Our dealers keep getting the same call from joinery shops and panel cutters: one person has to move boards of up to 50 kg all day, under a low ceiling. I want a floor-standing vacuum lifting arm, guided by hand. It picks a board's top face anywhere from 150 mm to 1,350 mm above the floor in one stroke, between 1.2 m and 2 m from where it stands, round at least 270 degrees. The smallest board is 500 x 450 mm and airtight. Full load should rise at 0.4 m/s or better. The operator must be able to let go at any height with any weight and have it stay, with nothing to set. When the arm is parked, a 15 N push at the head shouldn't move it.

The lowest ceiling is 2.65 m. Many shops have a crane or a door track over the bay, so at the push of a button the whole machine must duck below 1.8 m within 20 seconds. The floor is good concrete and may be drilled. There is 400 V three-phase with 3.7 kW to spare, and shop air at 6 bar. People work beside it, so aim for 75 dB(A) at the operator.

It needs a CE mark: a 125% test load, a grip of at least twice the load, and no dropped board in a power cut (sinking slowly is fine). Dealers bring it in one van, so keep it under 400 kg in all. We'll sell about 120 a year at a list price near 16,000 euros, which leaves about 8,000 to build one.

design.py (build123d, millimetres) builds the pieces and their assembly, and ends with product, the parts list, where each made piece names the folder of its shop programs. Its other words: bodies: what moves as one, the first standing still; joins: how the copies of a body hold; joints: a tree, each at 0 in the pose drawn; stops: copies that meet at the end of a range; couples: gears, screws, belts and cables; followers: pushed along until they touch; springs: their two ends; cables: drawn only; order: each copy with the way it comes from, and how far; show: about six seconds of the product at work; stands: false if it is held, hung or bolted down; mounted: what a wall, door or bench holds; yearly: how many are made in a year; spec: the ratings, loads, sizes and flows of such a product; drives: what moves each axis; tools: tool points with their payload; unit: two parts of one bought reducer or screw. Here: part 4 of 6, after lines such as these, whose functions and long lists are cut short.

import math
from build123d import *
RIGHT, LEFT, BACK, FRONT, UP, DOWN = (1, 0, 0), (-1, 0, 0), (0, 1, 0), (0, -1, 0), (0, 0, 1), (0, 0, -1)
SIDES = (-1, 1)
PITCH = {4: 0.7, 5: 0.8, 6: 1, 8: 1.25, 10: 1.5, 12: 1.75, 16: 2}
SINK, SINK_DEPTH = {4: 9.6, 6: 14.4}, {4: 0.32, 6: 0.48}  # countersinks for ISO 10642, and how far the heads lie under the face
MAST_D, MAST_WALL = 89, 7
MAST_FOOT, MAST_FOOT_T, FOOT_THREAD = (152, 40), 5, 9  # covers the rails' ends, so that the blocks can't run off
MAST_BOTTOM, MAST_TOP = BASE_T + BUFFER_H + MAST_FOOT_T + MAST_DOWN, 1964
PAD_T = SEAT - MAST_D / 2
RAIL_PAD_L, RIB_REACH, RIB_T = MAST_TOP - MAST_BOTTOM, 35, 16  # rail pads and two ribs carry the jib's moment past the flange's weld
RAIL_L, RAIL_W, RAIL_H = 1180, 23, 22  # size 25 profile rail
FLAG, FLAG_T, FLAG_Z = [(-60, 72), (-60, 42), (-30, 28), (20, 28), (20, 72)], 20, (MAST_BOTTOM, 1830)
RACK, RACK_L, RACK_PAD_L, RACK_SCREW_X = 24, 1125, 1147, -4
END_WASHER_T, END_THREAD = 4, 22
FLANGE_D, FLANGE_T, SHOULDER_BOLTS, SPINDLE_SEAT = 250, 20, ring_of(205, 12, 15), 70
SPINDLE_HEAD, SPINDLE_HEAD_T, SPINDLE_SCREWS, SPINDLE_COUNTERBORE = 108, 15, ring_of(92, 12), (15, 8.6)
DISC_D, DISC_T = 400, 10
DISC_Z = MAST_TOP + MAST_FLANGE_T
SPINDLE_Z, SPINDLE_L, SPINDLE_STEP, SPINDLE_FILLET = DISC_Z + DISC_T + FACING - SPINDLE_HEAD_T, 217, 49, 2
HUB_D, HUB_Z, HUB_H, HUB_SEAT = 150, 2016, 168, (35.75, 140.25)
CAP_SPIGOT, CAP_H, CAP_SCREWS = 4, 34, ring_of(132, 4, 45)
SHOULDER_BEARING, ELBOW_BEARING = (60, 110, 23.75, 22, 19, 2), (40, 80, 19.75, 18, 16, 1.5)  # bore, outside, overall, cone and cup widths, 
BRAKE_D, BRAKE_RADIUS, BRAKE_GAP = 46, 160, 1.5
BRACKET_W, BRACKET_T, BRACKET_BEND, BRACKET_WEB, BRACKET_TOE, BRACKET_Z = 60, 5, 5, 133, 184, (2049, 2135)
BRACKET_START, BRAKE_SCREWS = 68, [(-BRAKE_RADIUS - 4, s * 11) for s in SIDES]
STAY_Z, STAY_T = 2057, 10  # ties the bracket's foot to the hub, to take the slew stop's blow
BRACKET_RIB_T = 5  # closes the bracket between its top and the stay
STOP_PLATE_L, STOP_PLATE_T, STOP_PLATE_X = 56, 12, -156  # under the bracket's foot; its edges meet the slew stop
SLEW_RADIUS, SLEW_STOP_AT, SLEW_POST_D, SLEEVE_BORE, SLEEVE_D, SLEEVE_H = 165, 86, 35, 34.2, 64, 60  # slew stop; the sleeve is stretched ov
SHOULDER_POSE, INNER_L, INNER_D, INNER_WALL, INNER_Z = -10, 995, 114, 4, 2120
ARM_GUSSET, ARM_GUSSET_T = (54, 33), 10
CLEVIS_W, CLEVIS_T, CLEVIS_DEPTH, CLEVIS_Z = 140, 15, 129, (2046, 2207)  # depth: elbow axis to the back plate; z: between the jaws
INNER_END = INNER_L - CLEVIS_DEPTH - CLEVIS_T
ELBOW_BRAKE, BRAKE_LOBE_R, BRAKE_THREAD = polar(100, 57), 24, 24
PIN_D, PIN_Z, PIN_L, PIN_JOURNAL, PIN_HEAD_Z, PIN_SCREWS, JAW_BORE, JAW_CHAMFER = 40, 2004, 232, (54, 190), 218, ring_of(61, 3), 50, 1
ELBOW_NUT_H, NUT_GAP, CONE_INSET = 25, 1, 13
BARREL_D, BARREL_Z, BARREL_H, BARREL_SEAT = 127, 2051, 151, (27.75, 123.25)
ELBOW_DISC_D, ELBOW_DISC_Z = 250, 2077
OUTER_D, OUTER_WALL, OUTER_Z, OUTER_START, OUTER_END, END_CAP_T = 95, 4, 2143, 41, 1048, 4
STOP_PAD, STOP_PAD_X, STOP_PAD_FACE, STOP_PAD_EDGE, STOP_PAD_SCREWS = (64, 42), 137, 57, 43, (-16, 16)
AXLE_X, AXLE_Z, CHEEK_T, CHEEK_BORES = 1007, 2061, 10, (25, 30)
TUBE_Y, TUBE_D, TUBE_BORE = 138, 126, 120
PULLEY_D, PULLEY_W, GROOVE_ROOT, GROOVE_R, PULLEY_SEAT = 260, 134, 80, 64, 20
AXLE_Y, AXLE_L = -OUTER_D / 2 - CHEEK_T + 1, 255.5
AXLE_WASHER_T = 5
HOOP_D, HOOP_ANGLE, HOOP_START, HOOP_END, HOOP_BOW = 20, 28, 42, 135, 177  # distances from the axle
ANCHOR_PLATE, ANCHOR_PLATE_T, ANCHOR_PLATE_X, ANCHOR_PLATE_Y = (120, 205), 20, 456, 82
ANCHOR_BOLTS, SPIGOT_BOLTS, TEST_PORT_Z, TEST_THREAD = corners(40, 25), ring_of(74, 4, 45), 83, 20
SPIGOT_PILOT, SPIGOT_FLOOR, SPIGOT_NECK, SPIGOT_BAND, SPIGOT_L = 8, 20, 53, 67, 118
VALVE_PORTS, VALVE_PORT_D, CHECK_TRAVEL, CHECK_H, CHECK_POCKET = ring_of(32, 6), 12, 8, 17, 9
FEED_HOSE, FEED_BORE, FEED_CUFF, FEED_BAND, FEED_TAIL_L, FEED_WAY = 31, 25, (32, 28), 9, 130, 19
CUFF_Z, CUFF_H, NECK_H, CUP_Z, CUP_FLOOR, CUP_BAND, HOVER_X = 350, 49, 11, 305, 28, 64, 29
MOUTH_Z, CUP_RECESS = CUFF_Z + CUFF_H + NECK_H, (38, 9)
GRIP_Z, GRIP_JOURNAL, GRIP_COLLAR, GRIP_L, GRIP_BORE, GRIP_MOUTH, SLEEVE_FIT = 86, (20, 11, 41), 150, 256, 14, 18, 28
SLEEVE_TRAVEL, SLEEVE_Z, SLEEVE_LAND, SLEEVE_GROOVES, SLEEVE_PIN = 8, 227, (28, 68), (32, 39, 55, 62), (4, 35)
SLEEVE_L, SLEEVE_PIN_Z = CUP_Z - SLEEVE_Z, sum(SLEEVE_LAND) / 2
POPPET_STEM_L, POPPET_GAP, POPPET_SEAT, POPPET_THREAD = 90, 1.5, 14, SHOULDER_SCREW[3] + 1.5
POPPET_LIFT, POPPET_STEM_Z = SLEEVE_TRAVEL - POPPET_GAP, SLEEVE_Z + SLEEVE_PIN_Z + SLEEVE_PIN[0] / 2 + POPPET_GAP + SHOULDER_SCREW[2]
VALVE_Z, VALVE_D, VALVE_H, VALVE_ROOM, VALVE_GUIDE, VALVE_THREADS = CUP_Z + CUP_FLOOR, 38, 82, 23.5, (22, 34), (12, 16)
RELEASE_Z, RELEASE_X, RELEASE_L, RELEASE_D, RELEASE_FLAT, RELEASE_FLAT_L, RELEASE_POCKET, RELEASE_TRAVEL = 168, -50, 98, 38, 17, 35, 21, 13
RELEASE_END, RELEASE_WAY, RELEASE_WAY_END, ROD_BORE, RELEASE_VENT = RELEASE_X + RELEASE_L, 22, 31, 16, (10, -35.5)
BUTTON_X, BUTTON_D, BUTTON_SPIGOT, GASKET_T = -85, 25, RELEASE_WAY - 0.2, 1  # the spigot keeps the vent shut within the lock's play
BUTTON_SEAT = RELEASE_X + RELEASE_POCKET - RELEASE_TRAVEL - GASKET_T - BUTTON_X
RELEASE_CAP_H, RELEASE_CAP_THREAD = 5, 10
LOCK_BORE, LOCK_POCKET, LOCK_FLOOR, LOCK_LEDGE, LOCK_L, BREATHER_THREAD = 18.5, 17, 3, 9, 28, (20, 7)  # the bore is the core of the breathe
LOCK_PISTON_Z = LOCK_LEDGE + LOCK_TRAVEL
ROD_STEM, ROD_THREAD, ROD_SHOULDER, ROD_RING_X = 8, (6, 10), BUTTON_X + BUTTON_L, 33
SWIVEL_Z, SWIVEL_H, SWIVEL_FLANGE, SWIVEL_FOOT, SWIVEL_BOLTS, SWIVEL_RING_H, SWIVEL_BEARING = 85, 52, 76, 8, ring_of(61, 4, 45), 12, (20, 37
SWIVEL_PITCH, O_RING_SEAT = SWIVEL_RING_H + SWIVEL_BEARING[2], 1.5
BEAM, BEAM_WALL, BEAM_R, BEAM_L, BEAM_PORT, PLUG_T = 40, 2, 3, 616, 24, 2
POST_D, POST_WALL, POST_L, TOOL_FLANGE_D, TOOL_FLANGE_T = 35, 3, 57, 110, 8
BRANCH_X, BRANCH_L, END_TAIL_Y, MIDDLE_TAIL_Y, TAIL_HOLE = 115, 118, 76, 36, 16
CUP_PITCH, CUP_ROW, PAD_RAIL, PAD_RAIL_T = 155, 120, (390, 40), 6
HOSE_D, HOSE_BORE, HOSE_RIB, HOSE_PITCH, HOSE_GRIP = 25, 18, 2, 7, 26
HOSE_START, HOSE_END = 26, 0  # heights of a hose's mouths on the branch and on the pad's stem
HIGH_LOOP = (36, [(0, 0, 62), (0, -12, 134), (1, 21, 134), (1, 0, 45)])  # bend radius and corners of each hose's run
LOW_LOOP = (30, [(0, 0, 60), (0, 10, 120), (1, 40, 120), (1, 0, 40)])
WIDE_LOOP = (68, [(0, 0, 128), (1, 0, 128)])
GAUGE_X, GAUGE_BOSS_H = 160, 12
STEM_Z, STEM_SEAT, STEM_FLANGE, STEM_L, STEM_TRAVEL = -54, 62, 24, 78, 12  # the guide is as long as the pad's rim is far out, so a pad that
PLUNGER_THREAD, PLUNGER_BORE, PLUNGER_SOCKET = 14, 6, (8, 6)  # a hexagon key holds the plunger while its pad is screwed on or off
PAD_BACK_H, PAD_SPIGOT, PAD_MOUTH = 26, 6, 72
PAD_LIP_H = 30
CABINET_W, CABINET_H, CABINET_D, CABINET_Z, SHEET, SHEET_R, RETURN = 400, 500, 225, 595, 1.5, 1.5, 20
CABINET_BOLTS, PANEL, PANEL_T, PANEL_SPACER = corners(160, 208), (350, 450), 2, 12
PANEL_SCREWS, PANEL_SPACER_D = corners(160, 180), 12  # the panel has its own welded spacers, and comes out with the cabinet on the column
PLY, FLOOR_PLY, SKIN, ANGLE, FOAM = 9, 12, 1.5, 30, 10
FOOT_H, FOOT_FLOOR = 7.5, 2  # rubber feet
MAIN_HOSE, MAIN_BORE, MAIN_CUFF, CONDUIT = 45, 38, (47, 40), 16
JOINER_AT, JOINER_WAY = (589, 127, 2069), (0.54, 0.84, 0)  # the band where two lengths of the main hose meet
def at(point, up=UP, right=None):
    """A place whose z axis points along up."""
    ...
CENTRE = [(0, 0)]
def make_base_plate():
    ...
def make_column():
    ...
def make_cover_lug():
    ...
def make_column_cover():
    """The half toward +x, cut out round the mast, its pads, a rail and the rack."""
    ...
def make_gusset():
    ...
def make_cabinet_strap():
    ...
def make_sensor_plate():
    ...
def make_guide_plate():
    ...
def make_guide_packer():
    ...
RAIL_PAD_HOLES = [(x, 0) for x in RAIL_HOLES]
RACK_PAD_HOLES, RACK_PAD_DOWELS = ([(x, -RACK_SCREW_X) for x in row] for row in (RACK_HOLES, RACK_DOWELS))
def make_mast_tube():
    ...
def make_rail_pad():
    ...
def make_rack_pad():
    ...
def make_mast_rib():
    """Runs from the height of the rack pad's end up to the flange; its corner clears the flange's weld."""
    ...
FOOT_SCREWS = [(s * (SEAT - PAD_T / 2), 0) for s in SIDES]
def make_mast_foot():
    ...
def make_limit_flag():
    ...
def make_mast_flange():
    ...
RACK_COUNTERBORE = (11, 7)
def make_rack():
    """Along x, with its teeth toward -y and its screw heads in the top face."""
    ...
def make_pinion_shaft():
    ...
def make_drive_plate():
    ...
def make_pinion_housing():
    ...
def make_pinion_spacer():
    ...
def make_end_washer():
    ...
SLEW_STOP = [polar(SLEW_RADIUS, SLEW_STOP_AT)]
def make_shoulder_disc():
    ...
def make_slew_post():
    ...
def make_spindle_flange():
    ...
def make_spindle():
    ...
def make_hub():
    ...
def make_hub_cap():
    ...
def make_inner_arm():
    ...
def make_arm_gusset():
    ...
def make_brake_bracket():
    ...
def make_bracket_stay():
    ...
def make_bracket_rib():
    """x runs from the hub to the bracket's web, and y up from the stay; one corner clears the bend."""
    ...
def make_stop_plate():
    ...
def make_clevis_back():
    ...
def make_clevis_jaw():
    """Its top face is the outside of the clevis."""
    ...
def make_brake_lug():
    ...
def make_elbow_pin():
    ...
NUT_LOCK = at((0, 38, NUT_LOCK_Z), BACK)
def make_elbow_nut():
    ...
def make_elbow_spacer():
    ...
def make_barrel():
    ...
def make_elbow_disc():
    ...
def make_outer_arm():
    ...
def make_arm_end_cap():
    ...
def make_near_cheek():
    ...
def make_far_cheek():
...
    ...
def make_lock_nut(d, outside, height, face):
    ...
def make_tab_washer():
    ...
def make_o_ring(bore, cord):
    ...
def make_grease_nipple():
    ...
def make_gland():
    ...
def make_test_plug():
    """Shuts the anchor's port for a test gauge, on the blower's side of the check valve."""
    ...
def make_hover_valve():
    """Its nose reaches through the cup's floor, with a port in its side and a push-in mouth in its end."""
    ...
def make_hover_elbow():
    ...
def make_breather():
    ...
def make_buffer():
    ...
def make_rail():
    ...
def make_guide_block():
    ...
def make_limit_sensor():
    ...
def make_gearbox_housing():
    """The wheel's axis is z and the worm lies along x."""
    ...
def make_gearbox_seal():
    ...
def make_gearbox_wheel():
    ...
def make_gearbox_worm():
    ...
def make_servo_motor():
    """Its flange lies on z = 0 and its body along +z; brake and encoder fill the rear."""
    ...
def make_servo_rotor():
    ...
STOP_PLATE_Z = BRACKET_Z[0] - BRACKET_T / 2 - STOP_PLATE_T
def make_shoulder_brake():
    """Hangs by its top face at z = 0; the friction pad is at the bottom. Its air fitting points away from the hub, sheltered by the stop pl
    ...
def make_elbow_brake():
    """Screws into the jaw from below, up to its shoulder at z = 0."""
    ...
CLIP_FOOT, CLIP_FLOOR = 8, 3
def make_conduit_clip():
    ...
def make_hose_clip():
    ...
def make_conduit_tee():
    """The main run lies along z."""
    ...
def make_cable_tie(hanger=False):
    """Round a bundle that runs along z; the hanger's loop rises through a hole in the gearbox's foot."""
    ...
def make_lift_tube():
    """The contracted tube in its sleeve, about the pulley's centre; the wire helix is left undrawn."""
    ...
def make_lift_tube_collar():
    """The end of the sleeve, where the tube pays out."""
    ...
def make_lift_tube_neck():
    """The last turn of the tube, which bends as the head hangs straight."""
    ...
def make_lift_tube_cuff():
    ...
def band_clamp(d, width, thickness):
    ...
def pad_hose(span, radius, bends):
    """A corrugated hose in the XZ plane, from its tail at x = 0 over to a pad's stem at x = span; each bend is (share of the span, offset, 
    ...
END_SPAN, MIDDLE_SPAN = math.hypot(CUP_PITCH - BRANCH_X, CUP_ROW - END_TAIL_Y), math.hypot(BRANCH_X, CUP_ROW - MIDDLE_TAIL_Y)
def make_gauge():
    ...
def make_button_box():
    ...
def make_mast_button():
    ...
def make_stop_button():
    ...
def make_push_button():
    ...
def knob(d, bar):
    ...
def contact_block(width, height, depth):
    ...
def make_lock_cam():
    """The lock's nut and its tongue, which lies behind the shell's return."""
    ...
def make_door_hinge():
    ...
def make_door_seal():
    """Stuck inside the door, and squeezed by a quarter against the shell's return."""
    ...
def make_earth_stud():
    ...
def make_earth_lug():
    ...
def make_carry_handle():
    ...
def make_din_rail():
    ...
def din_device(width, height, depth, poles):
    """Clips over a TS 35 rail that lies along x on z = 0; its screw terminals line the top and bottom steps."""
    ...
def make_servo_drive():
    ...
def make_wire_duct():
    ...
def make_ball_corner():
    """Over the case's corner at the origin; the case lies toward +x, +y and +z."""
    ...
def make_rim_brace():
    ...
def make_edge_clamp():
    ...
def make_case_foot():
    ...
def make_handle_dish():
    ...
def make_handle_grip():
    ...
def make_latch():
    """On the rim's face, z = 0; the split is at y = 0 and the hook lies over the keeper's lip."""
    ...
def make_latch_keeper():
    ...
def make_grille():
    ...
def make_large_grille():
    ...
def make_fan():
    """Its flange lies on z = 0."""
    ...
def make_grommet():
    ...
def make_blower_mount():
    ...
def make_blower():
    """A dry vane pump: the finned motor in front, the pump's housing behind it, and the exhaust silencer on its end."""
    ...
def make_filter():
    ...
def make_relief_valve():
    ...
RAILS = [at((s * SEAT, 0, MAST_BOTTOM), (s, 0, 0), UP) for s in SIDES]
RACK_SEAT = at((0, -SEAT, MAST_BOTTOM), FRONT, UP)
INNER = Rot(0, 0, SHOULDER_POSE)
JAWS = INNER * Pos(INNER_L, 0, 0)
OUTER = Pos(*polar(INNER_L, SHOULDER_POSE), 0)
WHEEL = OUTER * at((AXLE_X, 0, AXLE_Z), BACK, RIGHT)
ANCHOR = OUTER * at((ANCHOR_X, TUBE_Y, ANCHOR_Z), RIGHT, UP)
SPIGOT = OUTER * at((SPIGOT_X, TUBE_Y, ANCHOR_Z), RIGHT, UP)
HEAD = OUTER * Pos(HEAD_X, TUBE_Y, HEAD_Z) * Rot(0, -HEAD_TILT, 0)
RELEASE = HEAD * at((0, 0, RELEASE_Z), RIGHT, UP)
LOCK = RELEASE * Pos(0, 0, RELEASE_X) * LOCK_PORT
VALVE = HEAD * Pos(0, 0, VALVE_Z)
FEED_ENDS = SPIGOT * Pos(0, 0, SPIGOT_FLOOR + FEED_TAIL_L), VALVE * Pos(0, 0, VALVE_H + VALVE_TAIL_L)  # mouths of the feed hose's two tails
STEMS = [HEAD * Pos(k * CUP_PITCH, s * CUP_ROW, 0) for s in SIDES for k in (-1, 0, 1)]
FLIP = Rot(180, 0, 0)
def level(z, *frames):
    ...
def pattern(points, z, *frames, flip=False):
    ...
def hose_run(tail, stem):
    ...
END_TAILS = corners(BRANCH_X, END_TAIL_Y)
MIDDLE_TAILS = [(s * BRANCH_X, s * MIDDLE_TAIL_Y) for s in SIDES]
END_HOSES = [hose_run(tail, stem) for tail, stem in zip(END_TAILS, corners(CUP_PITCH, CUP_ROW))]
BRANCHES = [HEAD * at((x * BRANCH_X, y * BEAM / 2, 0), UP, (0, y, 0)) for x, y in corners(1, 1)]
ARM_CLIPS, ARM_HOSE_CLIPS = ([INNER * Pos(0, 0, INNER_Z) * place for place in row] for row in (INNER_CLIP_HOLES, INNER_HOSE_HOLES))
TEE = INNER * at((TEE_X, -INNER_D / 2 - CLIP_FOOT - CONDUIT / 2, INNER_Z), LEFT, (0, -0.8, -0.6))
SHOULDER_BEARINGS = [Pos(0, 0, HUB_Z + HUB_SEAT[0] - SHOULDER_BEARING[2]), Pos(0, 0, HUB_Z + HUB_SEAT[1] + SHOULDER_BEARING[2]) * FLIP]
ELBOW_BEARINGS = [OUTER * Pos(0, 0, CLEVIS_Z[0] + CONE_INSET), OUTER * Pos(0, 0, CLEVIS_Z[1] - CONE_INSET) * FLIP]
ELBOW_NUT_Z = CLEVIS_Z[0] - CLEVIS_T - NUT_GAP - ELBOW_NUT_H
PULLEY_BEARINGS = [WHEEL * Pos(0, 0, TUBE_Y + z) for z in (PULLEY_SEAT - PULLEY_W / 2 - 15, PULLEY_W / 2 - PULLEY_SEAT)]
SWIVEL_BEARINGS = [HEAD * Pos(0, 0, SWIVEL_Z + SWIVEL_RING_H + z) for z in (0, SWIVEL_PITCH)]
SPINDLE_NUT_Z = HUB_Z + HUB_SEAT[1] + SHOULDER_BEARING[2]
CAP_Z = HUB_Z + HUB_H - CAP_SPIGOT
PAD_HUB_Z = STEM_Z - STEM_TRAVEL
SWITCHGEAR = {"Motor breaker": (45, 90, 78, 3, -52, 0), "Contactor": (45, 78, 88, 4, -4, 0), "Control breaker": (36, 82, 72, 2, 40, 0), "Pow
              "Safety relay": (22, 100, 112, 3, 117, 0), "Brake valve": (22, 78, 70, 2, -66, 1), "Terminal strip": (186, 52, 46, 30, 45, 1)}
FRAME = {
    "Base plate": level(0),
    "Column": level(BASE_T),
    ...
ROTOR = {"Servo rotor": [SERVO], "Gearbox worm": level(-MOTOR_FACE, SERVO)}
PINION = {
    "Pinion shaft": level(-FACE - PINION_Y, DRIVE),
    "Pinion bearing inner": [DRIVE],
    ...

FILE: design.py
MAST = {
    "Mast tube": level(MAST_BOTTOM),
    "Rail pad": level(-PAD_T, *RAILS),
    "Rack pad": level(-PAD_T, RACK_SEAT),
    "Limit flag": [Pos(0, 0, z) for z in FLAG_Z],
    "Mast flange": level(MAST_TOP),
    "Mast rib": [at((s * RIB_T / 2, s * MAST_D / 2, MAST_BOTTOM + RACK_PAD_L), (s, 0, 0), (0, s, 0)) * Pos(0, 0, -RIB_T) for s in SIDES],
    "Mast foot": [Pos(0, 0, MAST_BOTTOM) * FLIP],
    "Mast foot screw": pattern(FOOT_SCREWS, MAST_BOTTOM - MAST_FOOT_T + SINK_DEPTH[4], flip=True),
    "Rail": RAILS,
    "Rail screw": pattern(RAIL_PAD_HOLES, RAIL_H - 9, *RAILS),
    "Rack": [RACK_SEAT],
    "Rack screw": pattern(RACK_PAD_HOLES, RACK - RACK_COUNTERBORE[1], RACK_SEAT),
    "Rack dowel": pattern(RACK_PAD_DOWELS, RACK - 32, RACK_SEAT),
    "Shoulder disc": level(DISC_Z),
    "Spindle": level(SPINDLE_Z),
    "Spindle flange": level(DISC_Z + DISC_T),
    "Spindle screw": pattern(SPINDLE_SCREWS, DISC_Z + DISC_T + FLANGE_T - SPINDLE_COUNTERBORE[1]),
    "Shoulder washer": pattern(SHOULDER_BOLTS, DISC_Z + DISC_T + FLANGE_T),
    "Shoulder bolt": pattern(SHOULDER_BOLTS, DISC_Z + DISC_T + FLANGE_T + WASHER[16][2]),
    "Shoulder cone": SHOULDER_BEARINGS,
    "Tab washer": level(SPINDLE_NUT_Z),
    "Spindle nut": level(SPINDLE_NUT_Z + 1.5),
    "Slew stop sleeve": pattern(SLEW_STOP, DISC_Z + DISC_T),
    "Slew post": pattern(SLEW_STOP, DISC_Z),
}
INNER_ARM = {
    "Hub": level(HUB_Z, INNER),
    "Inner arm": level(INNER_Z, INNER),
    "Arm gusset": [INNER * at((HUB_D / 2, ARM_GUSSET_T / 2, INNER_Z - INNER_D / 2), FRONT, RIGHT)],
    "Bracket stay": level(STAY_Z, INNER),
    "Brake bracket": level(BRACKET_Z[0], INNER),
    "Bracket rib": [INNER * at((-HUB_D / 2, -BRACKET_RIB_T / 2, STAY_Z + STAY_T), BACK, LEFT)],
    "Stop plate": pattern([(STOP_PLATE_X, 0)], STOP_PLATE_Z, INNER),
    "Clevis back": [INNER * at((INNER_END, 0, sum(CLEVIS_Z) / 2), RIGHT, BACK)],
    "Clevis jaw": [JAWS * Pos(0, 0, CLEVIS_Z[0]) * FLIP, JAWS * Pos(0, 0, CLEVIS_Z[1])],
    "Brake lug": level(CLEVIS_Z[0] - CLEVIS_T, JAWS),
    "Shoulder cup": SHOULDER_BEARINGS,
    "Shoulder seal": level(HUB_Z + 2),
    "Hub cap": level(CAP_Z, INNER),
    "Cap screw": pattern(CAP_SCREWS, CAP_Z + CAP_H - SINK_DEPTH[6], INNER),
    "Grease nipple": [Pos(0, 0, CAP_Z + CAP_H), JAWS * Pos(0, 0, PIN_Z) * FLIP],
    "Shoulder brake": pattern([(-BRAKE_RADIUS, 0)], STOP_PLATE_Z, INNER),
    "Brake screw": pattern(BRAKE_SCREWS, BRACKET_Z[0] + BRACKET_T / 2, INNER),
    "Elbow pin": level(PIN_Z, JAWS),
    "Pin screw": pattern(PIN_SCREWS, PIN_Z + PIN_L - SINK_DEPTH[4], JAWS),
    "Elbow cone": ELBOW_BEARINGS,
    "Elbow spacer": level(ELBOW_NUT_Z + ELBOW_NUT_H, JAWS),
    "Elbow nut": level(ELBOW_NUT_Z, JAWS),
    "Nut set screw": [JAWS * Pos(0, 0, ELBOW_NUT_Z) * NUT_LOCK],
    "Elbow brake": pattern([ELBOW_BRAKE], CLEVIS_Z[0] - CLEVIS_T, JAWS),
    "Arm clip": ARM_CLIPS,
    "Hose clip": ARM_HOSE_CLIPS,
    "Arm clip screw": level(CLIP_FLOOR, *ARM_CLIPS, *ARM_HOSE_CLIPS),
    "Conduit tee": [TEE],
    "Joiner band": [at(JOINER_AT, JOINER_WAY)],
}
STOP_PADS = [OUTER * at((STOP_PAD_X, 0, OUTER_Z), (0, s, 0), RIGHT) for s in SIDES]
OUTER_ARM = {
    "Barrel": level(BARREL_Z, OUTER),
    "Elbow disc": level(ELBOW_DISC_Z, OUTER),
    "Outer arm": level(OUTER_Z, OUTER),
    "Arm end cap": [OUTER * at((OUTER_END, 0, OUTER_Z), RIGHT, BACK)],
    "Near cheek": [OUTER * at((AXLE_X, -OUTER_D / 2, AXLE_Z), FRONT, RIGHT)],
    "Far cheek": [OUTER * at((AXLE_X, OUTER_D / 2 + CHEEK_T, AXLE_Z), FRONT, RIGHT)],
    "Guard hoop": [OUTER * Pos(AXLE_X, TUBE_Y, AXLE_Z) * Rot(0, -HOOP_ANGLE, 0)],
    "Anchor plate": [OUTER * Pos(ANCHOR_PLATE_X, ANCHOR_PLATE_Y, OUTER_Z + OUTER_D / 2)],
    "Elbow cup": ELBOW_BEARINGS,
    "Elbow seal": level(-7.5, *ELBOW_BEARINGS),
    "Stop pad": STOP_PADS,
    "Stop pad screw": pattern([(x, 0) for x in STOP_PAD_SCREWS], STOP_PAD_FACE - SINK_DEPTH[4], *STOP_PADS),
    "Axle": level(AXLE_Y, WHEEL),
    "Axle washer": [WHEEL * Pos(0, 0, -OUTER_D / 2 - CHEEK_T) * FLIP],
    "Pulley bearing inner": PULLEY_BEARINGS,
    "Pulley spacer": level(15, PULLEY_BEARINGS[0]),
    "Pulley washer": level(15, PULLEY_BEARINGS[1]),
    "Axle screw": [WHEEL * Pos(0, 0, -OUTER_D / 2 - CHEEK_T - AXLE_WASHER_T) * FLIP, *level(15 + END_WASHER_T, PULLEY_BEARINGS[1])],
    "Tube anchor": [ANCHOR],
    "Anchor screw": pattern([(ANCHOR_PLATE_X + x, TUBE_Y + y) for x, y in ANCHOR_BOLTS], OUTER_Z + OUTER_D / 2 + ANCHOR_PLATE_T, OUTER),
    "Test plug": [ANCHOR * TEST_PORT],
    "Tube spigot": [SPIGOT],
    "Spigot O-ring": level(3.95, SPIGOT),
    "Bonded seal": pattern(SPIGOT_BOLTS, SPIGOT_FLOOR, SPIGOT),
    "Spigot screw": pattern(SPIGOT_BOLTS, SPIGOT_FLOOR + 1, SPIGOT),
    "Feed tail": level(SPIGOT_FLOOR, SPIGOT),
    "Arm feed cuff": level(-FEED_CUFF[1], FEED_ENDS[0]),
    "Arm feed band": level(-2 * FEED_BAND, FEED_ENDS[0]),
    "Arm hose cuff": [ANCHOR],
    "Arm hose band": level(14, ANCHOR),
    "Valve guide screw": pattern(CENTRE, -CHECK_TRAVEL - CHECK_H, SPIGOT, flip=True),
    "Check spring": level(-CHECK_TRAVEL - CHECK_H, SPIGOT),
    "Lift tube": [OUTER * at((AXLE_X, TUBE_Y, AXLE_Z), FRONT, RIGHT)],
    "Lift tube collar": level(MOUTH_Z, HEAD),
    "Tube band": [SPIGOT * Pos(0, 0, SPIGOT_BAND) * Rot(0, 0, 180)],
}
PULLEY_WHEEL = {"Pulley": level(TUBE_Y - PULLEY_W / 2, WHEEL), "Pulley bearing outer": PULLEY_BEARINGS}
CHECK_VALVE = {"Check disc": level(-CHECK_H, SPIGOT)}
TUBE_NECK = {"Lift tube neck": level(CUFF_Z + CUFF_H, HEAD)}
CONTROL_HEAD = {
    "Lift tube cuff": level(CUFF_Z, HEAD),
    "Cuff band": level(CUP_Z + CUP_BAND, HEAD),
    "Valve cup": level(CUP_Z, HEAD),
    "Hover valve": pattern([(HOVER_X, 0)], CUP_Z, HEAD, flip=True),
    "Grip": level(GRIP_Z, HEAD),
    "Valve body": [VALVE],
    "Poppet spring": level(POPPET_STEM_Z, HEAD),
    "Hover elbow": [VALVE * BYPASS_PORT],
    "Valve tail": level(VALVE_H, VALVE),
    "Head feed cuff": level(-FEED_CUFF[1], FEED_ENDS[1]),
    "Head feed band": level(-2 * FEED_BAND, FEED_ENDS[1]),
    "Sleeve spring": level(GRIP_Z + GRIP_COLLAR, HEAD) + level(SLEEVE_Z + SLEEVE_LAND[1], HEAD),
    "Release body": level(RELEASE_X, RELEASE),
    "Lock cylinder": [LOCK],
    "Lock spring": level(LOCK_FLOOR, LOCK),
    "Lock breather": level(LOCK_L, LOCK),
    "Swivel spacer": level(SWIVEL_Z + SWIVEL_PITCH, HEAD),
    "Swivel bearing inner": SWIVEL_BEARINGS,
    "Swivel nut": [SWIVEL_BEARINGS[0] * FLIP],
}
CONTROL = {
    "Control sleeve": level(SLEEVE_Z, HEAD),
    "Sleeve pin": [HEAD * at((-SLEEVE_PIN[1] / 2, 0, SLEEVE_Z + SLEEVE_PIN_Z), RIGHT, UP)],
}
LIFT_VALVE = {"Poppet": level(POPPET_STEM_Z + POPPET_STEM_L, HEAD), "Poppet stem": pattern(CENTRE, POPPET_STEM_Z, HEAD, flip=True)}
RELEASE_VALVE = {
    "Release button": level(BUTTON_X, RELEASE),
    "Release seal": level(BUTTON_X + BUTTON_SEAT, RELEASE),
    "Release rod": [RELEASE],
    "Release O-ring": level(ROD_RING_X, RELEASE),
    "Release cap": level(RELEASE_END, RELEASE),
    "Release screw": level(RELEASE_END + RELEASE_CAP_H - SINK_DEPTH[4], RELEASE),
}
RELEASE_LOCK = {"Lock piston": level(LOCK_PISTON_Z, LOCK), "Lock seal": level(LOCK_PISTON_Z, LOCK)}
TOOL = {
    "Beam": [HEAD],
    "Single branch": BRANCHES[1:3],
    "Double branch": BRANCHES[0::3],
    "Tube plug": [HEAD * at((s * BEAM_L / 2, 0, 0), (s, 0, 0), UP) for s in SIDES] + [place * at((BRANCH_L, 0, 0), RIGHT, UP) for place in BRANCHES],
    "Pad rail": pattern([(0, s * CUP_ROW) for s in SIDES], -BEAM / 2 - PAD_RAIL_T, HEAD),
    "Hose tail": pattern(END_TAILS + MIDDLE_TAILS, BEAM / 2 - BEAM_WALL, HEAD),
    "Gauge boss": [HEAD * GAUGE_PORT],
    "Vacuum gauge": level(GAUGE_BOSS_H, HEAD * GAUGE_PORT),
    "Tool post": level(BEAM / 2, HEAD),
    "Tool flange": level(BEAM / 2 + POST_L, HEAD),
    "Swivel O-ring": level(SWIVEL_Z + O_RING_SEAT / 2, HEAD),
    "Swivel ring": level(SWIVEL_Z, HEAD) + level(SWIVEL_Z + SWIVEL_PITCH, HEAD),
    "Swivel housing": level(SWIVEL_Z, HEAD),
    "Swivel bearing outer": SWIVEL_BEARINGS,
    "Swivel seal": level(SWIVEL_Z + SWIVEL_H - 7, HEAD),
    "Swivel screw": pattern(SWIVEL_BOLTS, SWIVEL_Z + SWIVEL_FOOT, HEAD),
    "Pad guide": level(STEM_Z, *STEMS),
    "Pad guide nut": level(-BEAM / 2, *STEMS),
    "Pad spring": level(PAD_HUB_Z, *STEMS),
    "Low pad hose": END_HOSES[:2],
    "High pad hose": END_HOSES[2:],
    "Middle pad hose": [hose_run(tail, (0, s * CUP_ROW)) for tail, s in zip(MIDDLE_TAILS, SIDES)],
    "Hose band": [place * Rot(0, 0, 90 * s) for place, s in zip(pattern(END_TAILS + MIDDLE_TAILS, HOSE_START + 6, HEAD), (-1, -1, 1, 1, 1, -1))] + level(HOSE_END + 6, *STEMS),
}

PADS = {"Pad plunger": level(PAD_HUB_Z - PLUNGER_THREAD, *STEMS), "Pad back": level(PAD_HUB_Z - PAD_BACK_H, *STEMS), "Pad lip": level(PAD_HUB_Z - PAD_BACK_H + PAD_SPIGOT - PAD_LIP_H, *STEMS)}
LINKS = {"frame": FRAME, "rotor": ROTOR, "pinion": PINION, "mast": MAST, "inner arm": INNER_ARM, "outer arm": OUTER_ARM, "pulley": PULLEY_WHEEL, "check valve": CHECK_VALVE,
         "tube neck": TUBE_NECK, "head": CONTROL_HEAD, "control sleeve": CONTROL, "lift valve": LIFT_VALVE, "release valve": RELEASE_VALVE, "release lock": RELEASE_LOCK, "suction frame": TOOL}
PLACES = {name: places for link in (*LINKS.values(), PADS) for name, places in link.items()}


def placed(name, piece):
    return [place * piece for place in PLACES[name]]


if __name__ == "__main__":
    pinion_bearing, pulley_bearing, swivel_bearing = ball_bearing(25, 47, 12), ball_bearing(25, 52, 15), ball_bearing(*SWIVEL_BEARING)
    shoulder_bearing, elbow_bearing = taper_bearing(*SHOULDER_BEARING), taper_bearing(*ELBOW_BEARING)
    assembly = Compound(children=[
        *placed("Base plate", make_base_plate()),  # Base plate
        *placed("Column", make_column()),  # Column
        *placed("Weld nut", make_weld_nut(10)),  # Weld nut
        *placed("Stop weld nut", make_weld_nut(16)),  # Stop weld nut
        *placed("Cover lug", make_cover_lug()),  # Cover lug
        *placed("Column cover", make_column_cover()),  # Column cover
        *placed("Cover screw", make_button_screw(5, 8)),  # Cover screw
        *placed("Gusset", make_gusset()),  # Gusset
        *placed("Cabinet strap", make_cabinet_strap()),  # Cabinet strap
        *placed("Sensor plate", make_sensor_plate()),  # Sensor plate
        *placed("Floor anchor", make_floor_anchor()),  # Floor anchor
        *placed("Anchor washer", make_washer(16)),  # Anchor washer
        *placed("Anchor nut", make_nut(16)),  # Anchor nut
        *placed("Levelling screw", make_hex_bolt(12, 50)),  # Levelling screw
        *placed("Levelling nut", make_nut(12)),  # Levelling nut
        *placed("Mast buffer", make_buffer()),  # Mast buffer
        *placed("Guide block", make_guide_block()),  # Guide block
        *placed("Guide packer", make_guide_packer()),  # Guide packer
        *placed("Guide plate", make_guide_plate()),  # Guide plate
        *placed("Block bolt", make_hex_bolt(8, 35)),  # Block bolt
        *placed("Guide bolt", make_hex_bolt(10, 25)),  # Guide bolt
        *placed("Guide nipple", make_grease_nipple()),  # Guide nipple
        *placed("Mast stop bolt", make_hex_bolt(16, 45)),  # Mast stop bolt
        *placed("Limit sensor", make_limit_sensor()),  # Limit sensor
        *placed("Sensor nut", hex_nut(12, 18, 6)),  # Sensor nut
        *placed("Drive plate", make_drive_plate()),  # Drive plate
        *placed("Drive washer", make_washer(10)),  # Drive washer
        *placed("Drive bolt", make_hex_bolt(10, 30)),  # Drive bolt
        *placed("Pinion housing", make_pinion_housing()),  # Pinion housing
        *placed("Pinion bearing outer", pinion_bearing[1]),  # Pinion bearing outer
        *placed("Gearbox housing", make_gearbox_housing()),  # Gearbox housing
        *placed("Gearbox seal", make_gearbox_seal()),  # Gearbox seal
        *placed("Gearbox screw", make_cap_screw(8, 35)),  # Gearbox screw
        *placed("Servo motor", make_servo_motor()),  # Servo motor
        *placed("Motor screw", make_cap_screw(6, 20)),  # Motor screw
        *placed("Coil tie", make_cable_tie()),  # Coil tie
        *placed("Coil hanger", make_cable_tie(hanger=True)),  # Coil hanger
        *placed("Frame clip", make_conduit_clip()),  # Frame clip
        *placed("Frame clip screw", make_button_screw(4, 8)),  # Frame clip screw
        *placed("Cabinet shell", make_cabinet_shell()),  # Cabinet shell
        *placed("Cabinet roof", make_cabinet_roof()),  # Cabinet roof
        *placed("Cabinet floor", make_cabinet_floor()),  # Cabinet floor
        *placed("Cabinet door", make_cabinet_door()),  # Cabinet door
        *placed("Earth stud", make_earth_stud()),  # Earth stud
        *placed("Earth lug", make_earth_lug()),  # Earth lug
        *placed("Earth screw", make_button_screw(5, 8)),  # Earth screw
        *placed("Door seal", make_door_seal()),  # Door seal
        *placed("Door hinge", make_door_hinge()),  # Door hinge
        *placed("Hinge rivet", make_rivet(SKIN + SHEET)),  # Hinge rivet
        *placed("Door lock", knob(28, 5)),  # Door lock
        *placed("Lock cam", make_lock_cam()),  # Lock cam
        *placed("Stop button", make_stop_button()),  # Stop button
        *placed("Reset button", make_push_button()),  # Reset button
        *placed("Start button", make_push_button()),  # Start button
        *placed("Off button", make_push_button()),  # Off button
        *placed("Brake selector", knob(30, 8)),  # Brake selector
        *placed("Contact block", contact_block(30, 42, 45)),  # Contact block
        *placed("Isolator handle", knob(64, 14)),  # Isolator handle
        *placed("Isolator", contact_block(54, 70, 66)),  # Isolator
        *placed("Carry handle", make_carry_handle()),  # Carry handle
        *placed("Carry handle screw", make_button_screw(5, 10)),  # Carry handle screw
        *placed("Panel spacer", ring(6, PANEL_SPACER_D, PANEL_SPACER)),  # Panel spacer
        *placed("Mounting panel", make_mounting_panel()),  # Mounting panel
        *placed("Clinch nut", make_clinch_nut()),  # Clinch nut
        *placed("Cabinet washer", make_washer(8)),  # Cabinet washer
        *placed("Cabinet bolt", make_hex_bolt(8, 16)),  # Cabinet bolt
        *placed("Mounting screw", make_button_screw(6, 10)),  # Mounting screw
        *placed("DIN rail", make_din_rail()),  # DIN rail
        *placed("Wire duct", make_wire_duct()),  # Wire duct
        *placed("Servo drive", make_servo_drive()),  # Servo drive
        *placed("Panel screw", make_button_screw(4, 8)),  # Panel screw
        *placed("Motor breaker", din_device(*SWITCHGEAR["Motor breaker"][:4])),  # Motor breaker
        *placed("Contactor", din_device(*SWITCHGEAR["Contactor"][:4])),  # Contactor
        *placed("Control breaker", din_device(*SWITCHGEAR["Control breaker"][:4])),  # Control breaker
        *placed("Power supply", din_device(*SWITCHGEAR["Power supply"][:4])),  # Power supply
        *placed("Safety relay", din_device(*SWITCHGEAR["Safety relay"][:4])),  # Safety relay
        *placed("Brake valve", din_device(*SWITCHGEAR["Brake valve"][:4])),  # Brake valve
        *placed("Terminal strip", din_device(*SWITCHGEAR["Terminal strip"][:4])),  # Terminal strip
        *placed("Button box", make_button_box()),  # Button box
        *placed("Mast button", make_mast_button()),  # Mast button
        *placed("Button box screw", make_button_screw(4, 10)),  # Button box screw
        *placed("Box gland", make_gland()),  # Box gland
        *placed("Cabinet gland", make_gland()),  # Cabinet gland
        *placed("Cabinet gland nut", hex_nut(25, 30, 6)),  # Cabinet gland nut
        *placed("Stand side", make_stand_side()),  # Stand side
        *placed("Stand end", make_stand_end()),  # Stand end
        *placed("Stand leg", make_stand_leg()),  # Stand leg
        *placed("Case floor", make_case_floor()),  # Case floor
        *placed("End panel", make_end_panel()),  # End panel
        *placed("Fan panel", make_fan_panel()),  # Fan panel
        *placed("Hose panel", make_hose_panel()),  # Hose panel
        *placed("Vent panel", make_vent_panel()),  # Vent panel
        *placed("Lid top", make_lid_top()),  # Lid top
        *placed("Lid end", make_lid_end()),  # Lid end
        *placed("Lid side", make_lid_side()),  # Lid side
        *placed("Short angle", make_short_angle()),  # Short angle
        *placed("Long angle", make_long_angle()),  # Long angle
        *placed("Upright angle", make_upright_angle()),  # Upright angle
        *placed("Lid angle", make_lid_angle()),  # Lid angle
        *placed("Short tongue rim", make_short_tongue_rim()),  # Short tongue rim
        *placed("Long tongue rim", make_long_tongue_rim()),  # Long tongue rim
        *placed("Short groove rim", make_short_groove_rim()),  # Short groove rim
        *placed("Long groove rim", make_long_groove_rim()),  # Long groove rim
        *placed("Ball corner", make_ball_corner()),  # Ball corner
        *placed("Rim brace", make_rim_brace()),  # Rim brace
        *placed("Edge clamp", make_edge_clamp()),  # Edge clamp
        *placed("Handle dish", make_handle_dish()),  # Handle dish
        *placed("Handle grip", make_handle_grip()),  # Handle grip
        *placed("Latch", make_latch()),  # Latch
        *placed("Latch keeper", make_latch_keeper()),  # Latch keeper
        *placed("Body rivet", make_rivet(WALL + SKIN)),  # Body rivet
        *placed("Latch rivet", make_rivet(WALL + SKIN)),  # Latch rivet
        *placed("Lid rivet", make_rivet(WALL + SKIN)),  # Lid rivet
        *placed("Floor rivet", make_rivet(FLOOR_PLY + 2 * SKIN)),  # Floor rivet
        *placed("Case foot", make_case_foot()),  # Case foot
        *placed("Foot rivet", make_rivet(FLOOR_PLY + 2 * SKIN + FOOT_FLOOR)),  # Foot rivet
        *placed("Panel rivet", make_rivet(WALL)),  # Panel rivet
        *placed("Grille", make_grille()),  # Grille
        *placed("Grille screw", make_button_screw(4, 16)),  # Grille screw
        *placed("Large grille", make_large_grille()),  # Large grille
        *placed("Outlet screw", make_button_screw(5, 16)),  # Outlet screw
        *placed("Case fan", make_fan()),  # Case fan
        *placed("Fan screw", make_button_screw(5, 20)),  # Fan screw
        *placed("Hose grommet", make_grommet()),  # Hose grommet
        *placed("End lining", make_end_lining()),  # End lining
        *placed("Fan lining", make_fan_lining()),  # Fan lining
        *placed("Hose lining", make_hose_lining()),  # Hose lining
        *placed("Vent lining", make_vent_lining()),  # Vent lining
        *placed("Lid lining", make_lid_lining()),  # Lid lining
        *placed("Case gland", make_gland()),  # Case gland
        *placed("Case gland nut", hex_nut(25, 30, 6)),  # Case gland nut
        *placed("Blower mount", make_blower_mount()),  # Blower mount
        *placed("Blower", make_blower()),  # Blower
        *placed("Blower nut", make_nylon_nut()),  # Blower nut
        *placed("Filter", make_filter()),  # Filter
        *placed("Relief valve", make_relief_valve()),  # Relief valve
        *placed("Case hose cuff", ring(MAIN_BORE, *MAIN_CUFF)),  # Case hose cuff
        *placed("Case hose band", band_clamp(MAIN_CUFF[0], 12, 0.8)),  # Case hose band
        *placed("Floor washer", make_washer(8)),  # Floor washer
        *placed("Floor bolt", make_hex_bolt(8, 25)),  # Floor bolt
        *placed("Servo rotor", make_servo_rotor()),  # Servo rotor
        *placed("Gearbox worm", make_gearbox_worm()),  # Gearbox worm
        *placed("Pinion shaft", make_pinion_shaft()),  # Pinion shaft
        *placed("Pinion bearing inner", pinion_bearing[0]),  # Pinion bearing inner
        *placed("Pinion spacer", make_pinion_spacer()),  # Pinion spacer
        *placed("Pinion key", make_key()),  # Pinion key
        *placed("Gearbox wheel", make_gearbox_wheel()),  # Gearbox wheel
        *placed("Pinion washer", make_end_washer()),  # Pinion washer
        *placed("Pinion screw", make_cap_screw(10, 25)),  # Pinion screw
        *placed("Mast tube", make_mast_tube()),  # Mast tube
        *placed("Rail pad", make_rail_pad()),  # Rail pad
        *placed("Rack pad", make_rack_pad()),  # Rack pad
        *placed("Limit flag", make_limit_flag()),  # Limit flag
        *placed("Mast flange", make_mast_flange()),  # Mast flange
        *placed("Mast rib", make_mast_rib()),  # Mast rib
        *placed("Mast foot", make_mast_foot()),  # Mast foot
        *placed("Mast foot screw", make_countersunk_screw(4, 12)),  # Mast foot screw
        *placed("Rail", make_rail()),  # Rail
        *placed("Rail screw", make_cap_screw(6, 20)),  # Rail screw
        *placed("Rack", make_rack()),  # Rack
        *placed("Rack screw", make_cap_screw(6, 25)),  # Rack screw
        *placed("Rack dowel", make_dowel(6, 32)),  # Rack dowel
        *placed("Shoulder disc", make_shoulder_disc()),  # Shoulder disc
        *placed("Spindle", make_spindle()),  # Spindle
        *placed("Spindle flange", make_spindle_flange()),  # Spindle flange
        *placed("Spindle screw", make_cap_screw(8, 25)),  # Spindle screw
        *placed("Shoulder washer", make_washer(16)),  # Shoulder washer
        *placed("Shoulder bolt", make_cap_screw(16, 55)),  # Shoulder bolt
        *placed("Shoulder cone", shoulder_bearing[0]),  # Shoulder cone
        *placed("Tab washer", make_tab_washer()),  # Tab washer
        *placed("Spindle nut", make_lock_nut(60, 80, 11, 72)),  # Spindle nut
        *placed("Slew stop sleeve", ring(SLEEVE_BORE, SLEEVE_D, SLEEVE_H)),  # Slew stop sleeve
        *placed("Slew post", make_slew_post()),  # Slew post
        *placed("Hub", make_hub()),  # Hub
        *placed("Inner arm", make_inner_arm()),  # Inner arm
        *placed("Arm gusset", make_arm_gusset()),  # Arm gusset
        *placed("Bracket stay", make_bracket_stay()),  # Bracket stay
        *placed("Brake bracket", make_brake_bracket()),  # Brake bracket
        *placed("Bracket rib", make_bracket_rib()),  # Bracket rib
        *placed("Stop plate", make_stop_plate()),  # Stop plate
        *placed("Clevis back", make_clevis_back()),  # Clevis back
        *placed("Clevis jaw", make_clevis_jaw()),  # Clevis jaw
        *placed("Brake lug", make_brake_lug()),  # Brake lug
        *placed("Shoulder cup", shoulder_bearing[1]),  # Shoulder cup
        *placed("Shoulder seal", make_lip_seal(SPINDLE_SEAT, 110, 8)),  # Shoulder seal
        *placed("Hub cap", make_hub_cap()),  # Hub cap
        *placed("Cap screw", make_countersunk_screw(6, 40)),  # Cap screw
        *placed("Grease nipple", make_grease_nipple()),  # Grease nipple
        *placed("Shoulder brake", make_shoulder_brake()),  # Shoulder brake
        *placed("Brake screw", make_button_screw(5, 25)),  # Brake screw
        *placed("Elbow pin", make_elbow_pin()),  # Elbow pin
        *placed("Pin screw", make_countersunk_screw(4, 25)),  # Pin screw
        *placed("Elbow cone", elbow_bearing[0]),  # Elbow cone
        *placed("Elbow spacer", make_elbow_spacer()),  # Elbow spacer
        *placed("Elbow nut", make_elbow_nut()),  # Elbow nut
        *placed("Nut set screw", make_set_screw(6, 20)),  # Nut set screw
        *placed("Elbow brake", make_elbow_brake()),  # Elbow brake
        *placed("Arm clip", make_conduit_clip()),  # Arm clip
        *placed("Hose clip", make_hose_clip()),  # Hose clip
        *placed("Arm clip screw", make_button_screw(4, 8)),  # Arm clip screw
        *placed("Conduit tee", make_conduit_tee()),  # Conduit tee
        *placed("Joiner band", band_clamp(MAIN_HOSE + 1, 12, 0.8)),  # Joiner band
        *placed("Barrel", make_barrel()),  # Barrel
        *placed("Elbow disc", make_elbow_disc()),  # Elbow disc
        *placed("Outer arm", make_outer_arm()),  # Outer arm
        *placed("Arm end cap", make_arm_end_cap()),  # Arm end cap
        *placed("Near cheek", make_near_cheek()),  # Near cheek
        *placed("Far cheek", make_far_cheek()),  # Far cheek
        *placed("Guard hoop", make_guard_hoop()),  # Guard hoop
        *placed("Anchor plate", make_anchor_plate()),  # Anchor plate
        *placed("Elbow cup", elbow_bearing[1]),  # Elbow cup
        *placed("Elbow seal", make_lip_seal(JAW_BORE - 0.05, 80, 7)),  # Elbow seal
        *placed("Stop pad", make_stop_pad()),  # Stop pad
        *placed("Stop pad screw", make_countersunk_screw(4, 16)),  # Stop pad screw
        *placed("Axle", make_axle()),  # Axle
        *placed("Axle washer", make_axle_washer()),  # Axle washer
        *placed("Pulley bearing inner", pulley_bearing[0]),  # Pulley bearing inner
        *placed("Pulley spacer", make_pulley_spacer()),  # Pulley spacer
        *placed("Pulley washer", make_end_washer()),  # Pulley washer
        *placed("Axle screw", make_cap_screw(10, 25)),  # Axle screw
        *placed("Tube anchor", make_tube_anchor()),  # Tube anchor
        *placed("Anchor screw", make_cap_screw(8, 35)),  # Anchor screw
        *placed("Test plug", make_test_plug()),  # Test plug
        *placed("Tube spigot", make_tube_spigot()),  # Tube spigot
        *placed("Spigot O-ring", make_o_ring(56, 2)),  # Spigot O-ring
        *placed("Bonded seal", ring(5.7, 10, 1)),  # Bonded seal
        *placed("Spigot screw", make_cap_screw(5, 25)),  # Spigot screw
        *placed("Feed tail", make_feed_tail()),  # Feed tail
        *placed("Arm feed cuff", ring(FEED_BORE, *FEED_CUFF)),  # Arm feed cuff
        *placed("Arm feed band", band_clamp(FEED_CUFF[0], FEED_BAND, 0.8)),  # Arm feed band
        *placed("Arm hose cuff", ring(MAIN_BORE, *MAIN_CUFF)),  # Arm hose cuff
        *placed("Arm hose band", band_clamp(MAIN_CUFF[0], 12, 0.8)),  # Arm hose band
        *placed("Valve guide screw", make_shoulder_screw(CHECK_H + CHECK_TRAVEL)),  # Valve guide screw
        *placed("Check spring", make_check_spring()),  # Check spring
        *placed("Lift tube", make_lift_tube()),  # Lift tube
        *placed("Lift tube collar", make_lift_tube_collar()),  # Lift tube collar
        *placed("Tube band", band_clamp(TUBE_D, 14, 0.8)),  # Tube band
        *placed("Pulley", make_pulley()),  # Pulley
        *placed("Pulley bearing outer", pulley_bearing[1]),  # Pulley bearing outer
        *placed("Check disc", make_check_disc()),  # Check disc
        *placed("Lift tube neck", make_lift_tube_neck()),  # Lift tube neck
        *placed("Lift tube cuff", make_lift_tube_cuff()),  # Lift tube cuff
        *placed("Cuff band", band_clamp(128, 14, 2)),  # Cuff band
        *placed("Valve cup", make_valve_cup()),  # Valve cup
        *placed("Hover valve", make_hover_valve()),  # Hover valve
        *placed("Grip", make_grip()),  # Grip
        *placed("Valve body", make_valve_body()),  # Valve body
        *placed("Poppet spring", make_poppet_spring()),  # Poppet spring
        *placed("Hover elbow", make_hover_elbow()),  # Hover elbow
        *placed("Valve tail", make_valve_tail()),  # Valve tail
        *placed("Head feed cuff", ring(FEED_BORE, *FEED_CUFF)),  # Head feed cuff
        *placed("Head feed band", band_clamp(FEED_CUFF[0], FEED_BAND, 0.8)),  # Head feed band
        *placed("Sleeve spring", make_sleeve_spring()),  # Sleeve spring
        *placed("Release body", make_release_body()),  # Release body
        *placed("Lock cylinder", make_lock_cylinder()),  # Lock cylinder
        *placed("Lock spring", make_lock_spring()),  # Lock spring
        *placed("Lock breather", make_breather()),  # Lock breather
        *placed("Swivel spacer", make_swivel_spacer()),  # Swivel spacer
        *placed("Swivel bearing inner", swivel_bearing[0]),  # Swivel bearing inner
        *placed("Swivel nut", make_lock_nut(20, 32, 9.6, 25)),  # Swivel nut
        *placed("Control sleeve", make_control_sleeve()),  # Control sleeve
        *placed("Sleeve pin", make_dowel(*SLEEVE_PIN)),  # Sleeve pin
        *placed("Poppet", make_poppet()),  # Poppet
        *placed("Poppet stem", make_shoulder_screw(POPPET_STEM_L)),  # Poppet stem
        *placed("Release button", make_release_button()),  # Release button
        *placed("Release rod", make_release_rod()),  # Release rod
        *placed("Release seal", make_release_seal()),  # Release seal
        *placed("Release O-ring", make_o_ring(12.5, 2)),  # Release O-ring
        *placed("Release cap", make_release_cap()),  # Release cap
        *placed("Release screw", make_countersunk_screw(4, 12)),  # Release screw
        *placed("Lock piston", make_lock_piston()),  # Lock piston
        *placed("Lock seal", make_lock_seal()),  # Lock seal
        *placed("Beam", make_beam()),  # Beam
        *placed("Single branch", make_single_branch()),  # Single branch
        *placed("Double branch", make_double_branch()),  # Double branch
        *placed("Tube plug", make_tube_plug()),  # Tube plug
        *placed("Pad rail", make_pad_rail()),  # Pad rail
        *placed("Hose tail", make_hose_tail()),  # Hose tail
        *placed("Gauge boss", make_gauge_boss()),  # Gauge boss
        *placed("Vacuum gauge", make_gauge()),  # Vacuum gauge
        *placed("Tool post", make_tool_post()),  # Tool post
        *placed("Tool flange", make_tool_flange()),  # Tool flange
        *placed("Swivel O-ring", make_o_ring(37, 2)),  # Swivel O-ring
        *placed("Swivel ring", make_swivel_ring()),  # Swivel ring
        *placed("Swivel housing", make_swivel_housing()),  # Swivel housing
        *placed("Swivel bearing outer", swivel_bearing[1]),  # Swivel bearing outer
        *placed("Swivel seal", make_lip_seal(24, 35, 7)),  # Swivel seal
        *placed("Swivel screw", make_cap_screw(6, 16)),  # Swivel screw
        *placed("Pad guide", make_pad_guide()),  # Pad guide
        *placed("Pad guide nut", hex_nut(20, 30, 10)),  # Pad guide nut
        *placed("Pad spring", make_pad_spring()),  # Pad spring
        *placed("Low pad hose", pad_hose(END_SPAN, *LOW_LOOP)),  # Low pad hose
        *placed("High pad hose", pad_hose(END_SPAN, *HIGH_LOOP)),  # High pad hose
        *placed("Middle pad hose", pad_hose(MIDDLE_SPAN, *WIDE_LOOP)),  # Middle pad hose
        *placed("Hose band", band_clamp(HOSE_D, 9, 0.8)),  # Hose band
        *placed("Pad plunger", make_pad_plunger()),  # Pad plunger
        *placed("Pad back", make_pad_back()),  # Pad back
        *placed("Pad lip", make_pad_lip()),  # Pad lip
    ])


# ---------------------------------------------------------------- the product

BLUE, GREY, SILVER, ZINC, BLACK = "#2a86c8 paint", "#ccd2cf paint", "aluminium", "zinc steel", "black plastic"
S235, S355, C45, CRMO, FREE = "mild steel S235", "structural steel S355", "steel C45", "alloy steel 42CrMo4", "free-cutting steel 11SMnPb30"
ALU, TRIM, DC01, NBR = "aluminium 6061-T6", "aluminium 6063-T6", "steel DC01", "rubber NBR"


def made(material, finish, *names):
    return {name: {"folder": name.lower().replace(" ", "_"), "material": material, "finish": finish} for name in names}


def standard(size, *names):
    return {name: {"bought": size, "finish": ZINC} if size.startswith(("ISO4762", "ISO7380", "ISO10642")) else {"bought": size} for name in names}


def unit(title, material, finish, grams=None, threads=()):
    return {"bought": title, "material": material, "finish": finish, **({"grams": grams} if grams else {}), **({"threads": list(threads)} if threads else {})}


def thread(male, d, pitch, start, end, place=Location()):
    return {"male": male, "d": d, "pitch": pitch, "from": point(place, 0, 0, start), "to": point(place, 0, 0, end)}


def taps(d, depth, places):
    return [thread(False, d, PITCH[d], 0, -depth, place) for place in places]


def point(frame, x=0, y=0, z=0):
    return [round(v, 4) for v in (frame * Pos(x, y, z)).position]


def way(frame, direction=UP):
    return [round(v, 6) + 0 for v in (frame * Pos(*direction)).position - frame.position]


def copies(*names):
    return [f"{name}-{k + 1}" for name in names for k in range(len(PLACES[name]))]


def joined(how, onto, *names):
    """Every copy of the names, to one copy."""
    return [[copy, onto, how] for copy in copies(*names)]


def paired(how, first, second):
    return [[a, b, how] for a, b in zip(copies(first), copies(second))]


def put(which, direction, travel):
    return [{"put": which.split(" + ") if isinstance(which, str) else which, "from": list(direction), "travel": travel}]


def fit(name, travel, direction=UP, only=slice(None), along=()):
    """Each copy comes along one of its own directions, a screw along its axis; copies that lie the same way go in together, with the other parts of their unit."""
    steps = {}
    for k, place in list(enumerate(PLACES[name], 1))[only]:
        steps.setdefault(tuple(round(v, 4) for v in way(place, direction)), []).extend(f"{n}-{k}" for n in (name, *along))
    return [{"put": together, "from": list(direction), "travel": travel} for direction, together in steps.items()]


def one_by_one(name, travel, direction=UP, along=()):
    return [step for k in range(len(PLACES[name])) for step in fit(name, travel, direction, slice(k, k + 1), along)]


def first(copy):
    return [{"put": [copy]}]


def group(name, steps):
    return [{"group": name, "steps": steps}]


def run(body, frame, *points):
    """Points of a cable on one link; a point may carry its direction."""
    return [[body, point(frame, *p[:3]), *([way(frame, p[3])] if len(p) > 3 else [])] for p in points]


def cable(d, *runs, finish="black rubber"):
    return {"d": d, "finish": finish, "through": [stop for part in runs for stop in part]}


WORLD = Location()
REDUCER, SERVO_MOTOR = "worm gearbox NMRV050 60:1, 68 N m, 80 mm servo flange", "servo motor 80 mm, 230 V 750 W, 2.4 N m, with 24 V holding brake and encoder"
LIFT_TUBE, GLAND = "vacuum lift tube actuator 120, wire-wound, with sleeve and cuff", "conduit gland M25x1.5"
GLAND_THREAD, GLAND_NUT = [thread(True, 25, 1.5, 0, -16)], [thread(False, 25, 1.5, 0, 6)]
BARREL_THREAD, BARREL_NUT = [thread(True, 22, 1, 0, -16)], [thread(False, 22, 1, 0, 16)]
pieces = {
    **made(S235, BLUE, "Base plate", "Gusset", "Cabinet strap", "Sensor plate", "Guide plate", "Guide packer", "Drive plate", "Rail pad", "Rack pad", "Limit flag", "Mast flange", "Mast rib", "Mast foot",
           "Cover lug", "Column cover", "Arm gusset", "Brake bracket", "Bracket stay", "Bracket rib", "Stop plate", "Clevis back", "Clevis jaw", "Brake lug", "Elbow disc", "Arm end cap", "Near cheek", "Far cheek", "Guard hoop", "Anchor plate",
           "Beam", "Single branch", "Double branch", "Tube plug", "Pad rail", "Hose tail", "Gauge boss", "Tool post", "Tool flange"),
    **made(S355, BLUE, "Column", "Mast tube", "Spindle flange", "Shoulder disc", "Slew post", "Hub", "Inner arm", "Barrel", "Outer arm"),
    **made(C45, "blackened steel", "Rack", "Elbow nut"),
    **made(CRMO, "steel", "Pinion shaft", "Spindle"),  # 42CrMo4 is bought quenched and tempered
    **made(CRMO, ZINC, "Elbow pin", "Axle", "Release rod", "Pad plunger"),
    **made(FREE, ZINC, "Pinion spacer", "Pinion washer", "Elbow spacer", "Axle washer", "Pulley spacer", "Pad guide", "Swivel ring", "Swivel spacer", "Lock piston"),
    "Pulley washer": made(FREE, ZINC, "Pinion washer")["Pinion washer"],
    **made(CRMO, "blackened steel", "Grip"),
    **made(ALU, BLUE, "Hub cap"),
    **made(ALU, SILVER, "Pinion housing", "Tube anchor", "Feed tail", "Valve body", "Valve tail", "Release body", "Release button", "Release cap", "Lock cylinder"),
    **made(ALU, "#25282c anodised aluminium", "Tube spigot", "Valve cup", "Control sleeve", "Pad back"),
    **made(ALU, "#565c64 anodised aluminium", "Swivel housing"),
    **made("PA6", "#d2c3a8 plastic", "Pulley"),
    **made("PA6", "#b9bcc4 plastic", "Stop pad"),
    **made("acetal (POM)", "white plastic", "Check disc", "Poppet"),
    **made(NBR, "black rubber", "Release seal", "Lock seal", "Pad lip"),
    **made("stainless steel 304", "stainless steel", "Poppet spring", "Lock spring", "Pad spring", "Check spring"),
    **made("spring steel", "blackened steel", "Sleeve spring"),
    **made(DC01, GREY, "Cabinet shell", "Cabinet roof", "Cabinet floor", "Cabinet door"),
    **made("galvanised steel DX51D", ZINC, "Mounting panel"),
    **made(S235, "#c6c8cc paint", "Stand side", "Stand end", "Stand leg"),
    **made("plywood", "#17181c paint", "Case floor", "End panel", "Fan panel", "Hose panel", "Vent panel", "Lid end", "Lid side"),
    **made("plywood", "#d2d4de paint", "Lid top"),
    **made(TRIM, SILVER, "Short angle", "Long angle", "Upright angle", "Lid angle", "Short tongue rim", "Long tongue rim", "Short groove rim", "Long groove rim"),
    **made("foam", "dark grey foam", "End lining", "Fan lining", "Hose lining", "Vent lining", "Lid lining"),

    **standard("ISO7089 M16", "Anchor washer", "Shoulder washer"), **standard("ISO7089 M10", "Drive washer"), **standard("ISO7089 M8", "Floor washer", "Cabinet washer"),
    **standard("ISO4032 M16", "Anchor nut"), **standard("ISO4032 M12", "Levelling nut"), **standard("ISO7040 M8", "Blower nut"), **standard("CLINCH M4", "Clinch nut"),
    **standard("ISO4035 M12x1", "Sensor nut"), **standard("ISO4035 M20x1.5", "Pad guide nut"),
    **standard("ISO4017 M16x45", "Mast stop bolt"), **standard("ISO4017 M12x50", "Levelling screw"), **standard("ISO4017 M10x25", "Guide bolt"), **standard("ISO4017 M10x30", "Drive bolt"),
    **standard("ISO4017 M8x35", "Block bolt"), **standard("ISO4017 M8x25", "Floor bolt"), **standard("ISO4017 M8x16", "Cabinet bolt"),
    **standard("ISO4762 M16x55", "Shoulder bolt"), **standard("ISO4762 M10x25", "Pinion screw", "Axle screw"), **standard("ISO4762 M8x35", "Gearbox screw", "Anchor screw"), **standard("ISO4762 M8x25", "Spindle screw"),
    **standard("ISO10642 M6x40", "Cap screw"), **standard("ISO4762 M6x25", "Rack screw"), **standard("ISO4762 M6x20", "Motor screw", "Rail screw"),
    **standard("ISO4762 M6x16", "Swivel screw"), **standard("ISO4762 M5x25", "Spigot screw"), **standard("ISO10642 M4x25", "Pin screw"), **standard("ISO10642 M4x16", "Stop pad screw"), **standard("ISO10642 M4x12", "Mast foot screw", "Release screw"),
    **standard("ISO7380 M6x10", "Mounting screw"), **standard("ISO7380 M5x25", "Brake screw"),
    **standard("ISO7380 M5x20", "Fan screw"), **standard("ISO7380 M5x16", "Outlet screw"), **standard("ISO7380 M5x10", "Carry handle screw"), **standard("ISO7380 M5x8", "Cover screw", "Earth screw"),
    **standard("ISO7380 M4x16", "Grille screw"), **standard("ISO7380 M4x10", "Button box screw"), **standard("ISO7380 M4x8", "Panel screw", "Frame clip screw", "Arm clip screw"),
    **standard("ISO4026 M6x20", "Nut set screw"), **standard("ISO2338 6x32", "Rack dowel"), **standard("ISO2338 4x35", "Sleeve pin"), **standard("ORING 56x2", "Spigot O-ring"), **standard("ORING 37x2", "Swivel O-ring"), **standard("ORING 12.5x2", "Release O-ring"),
    **standard("RIVET 4x3", "Hinge rivet"), **standard("RIVET 4x10.5", "Panel rivet"), **standard("RIVET 4x12", "Body rivet", "Latch rivet", "Lid rivet"), **standard("RIVET 4x15", "Floor rivet"), **standard("RIVET 4x17", "Foot rivet"),
    **standard("BEARING 6005", "Pinion bearing inner", "Pinion bearing outer"), **standard("BEARING 6205", "Pulley bearing inner", "Pulley bearing outer"),
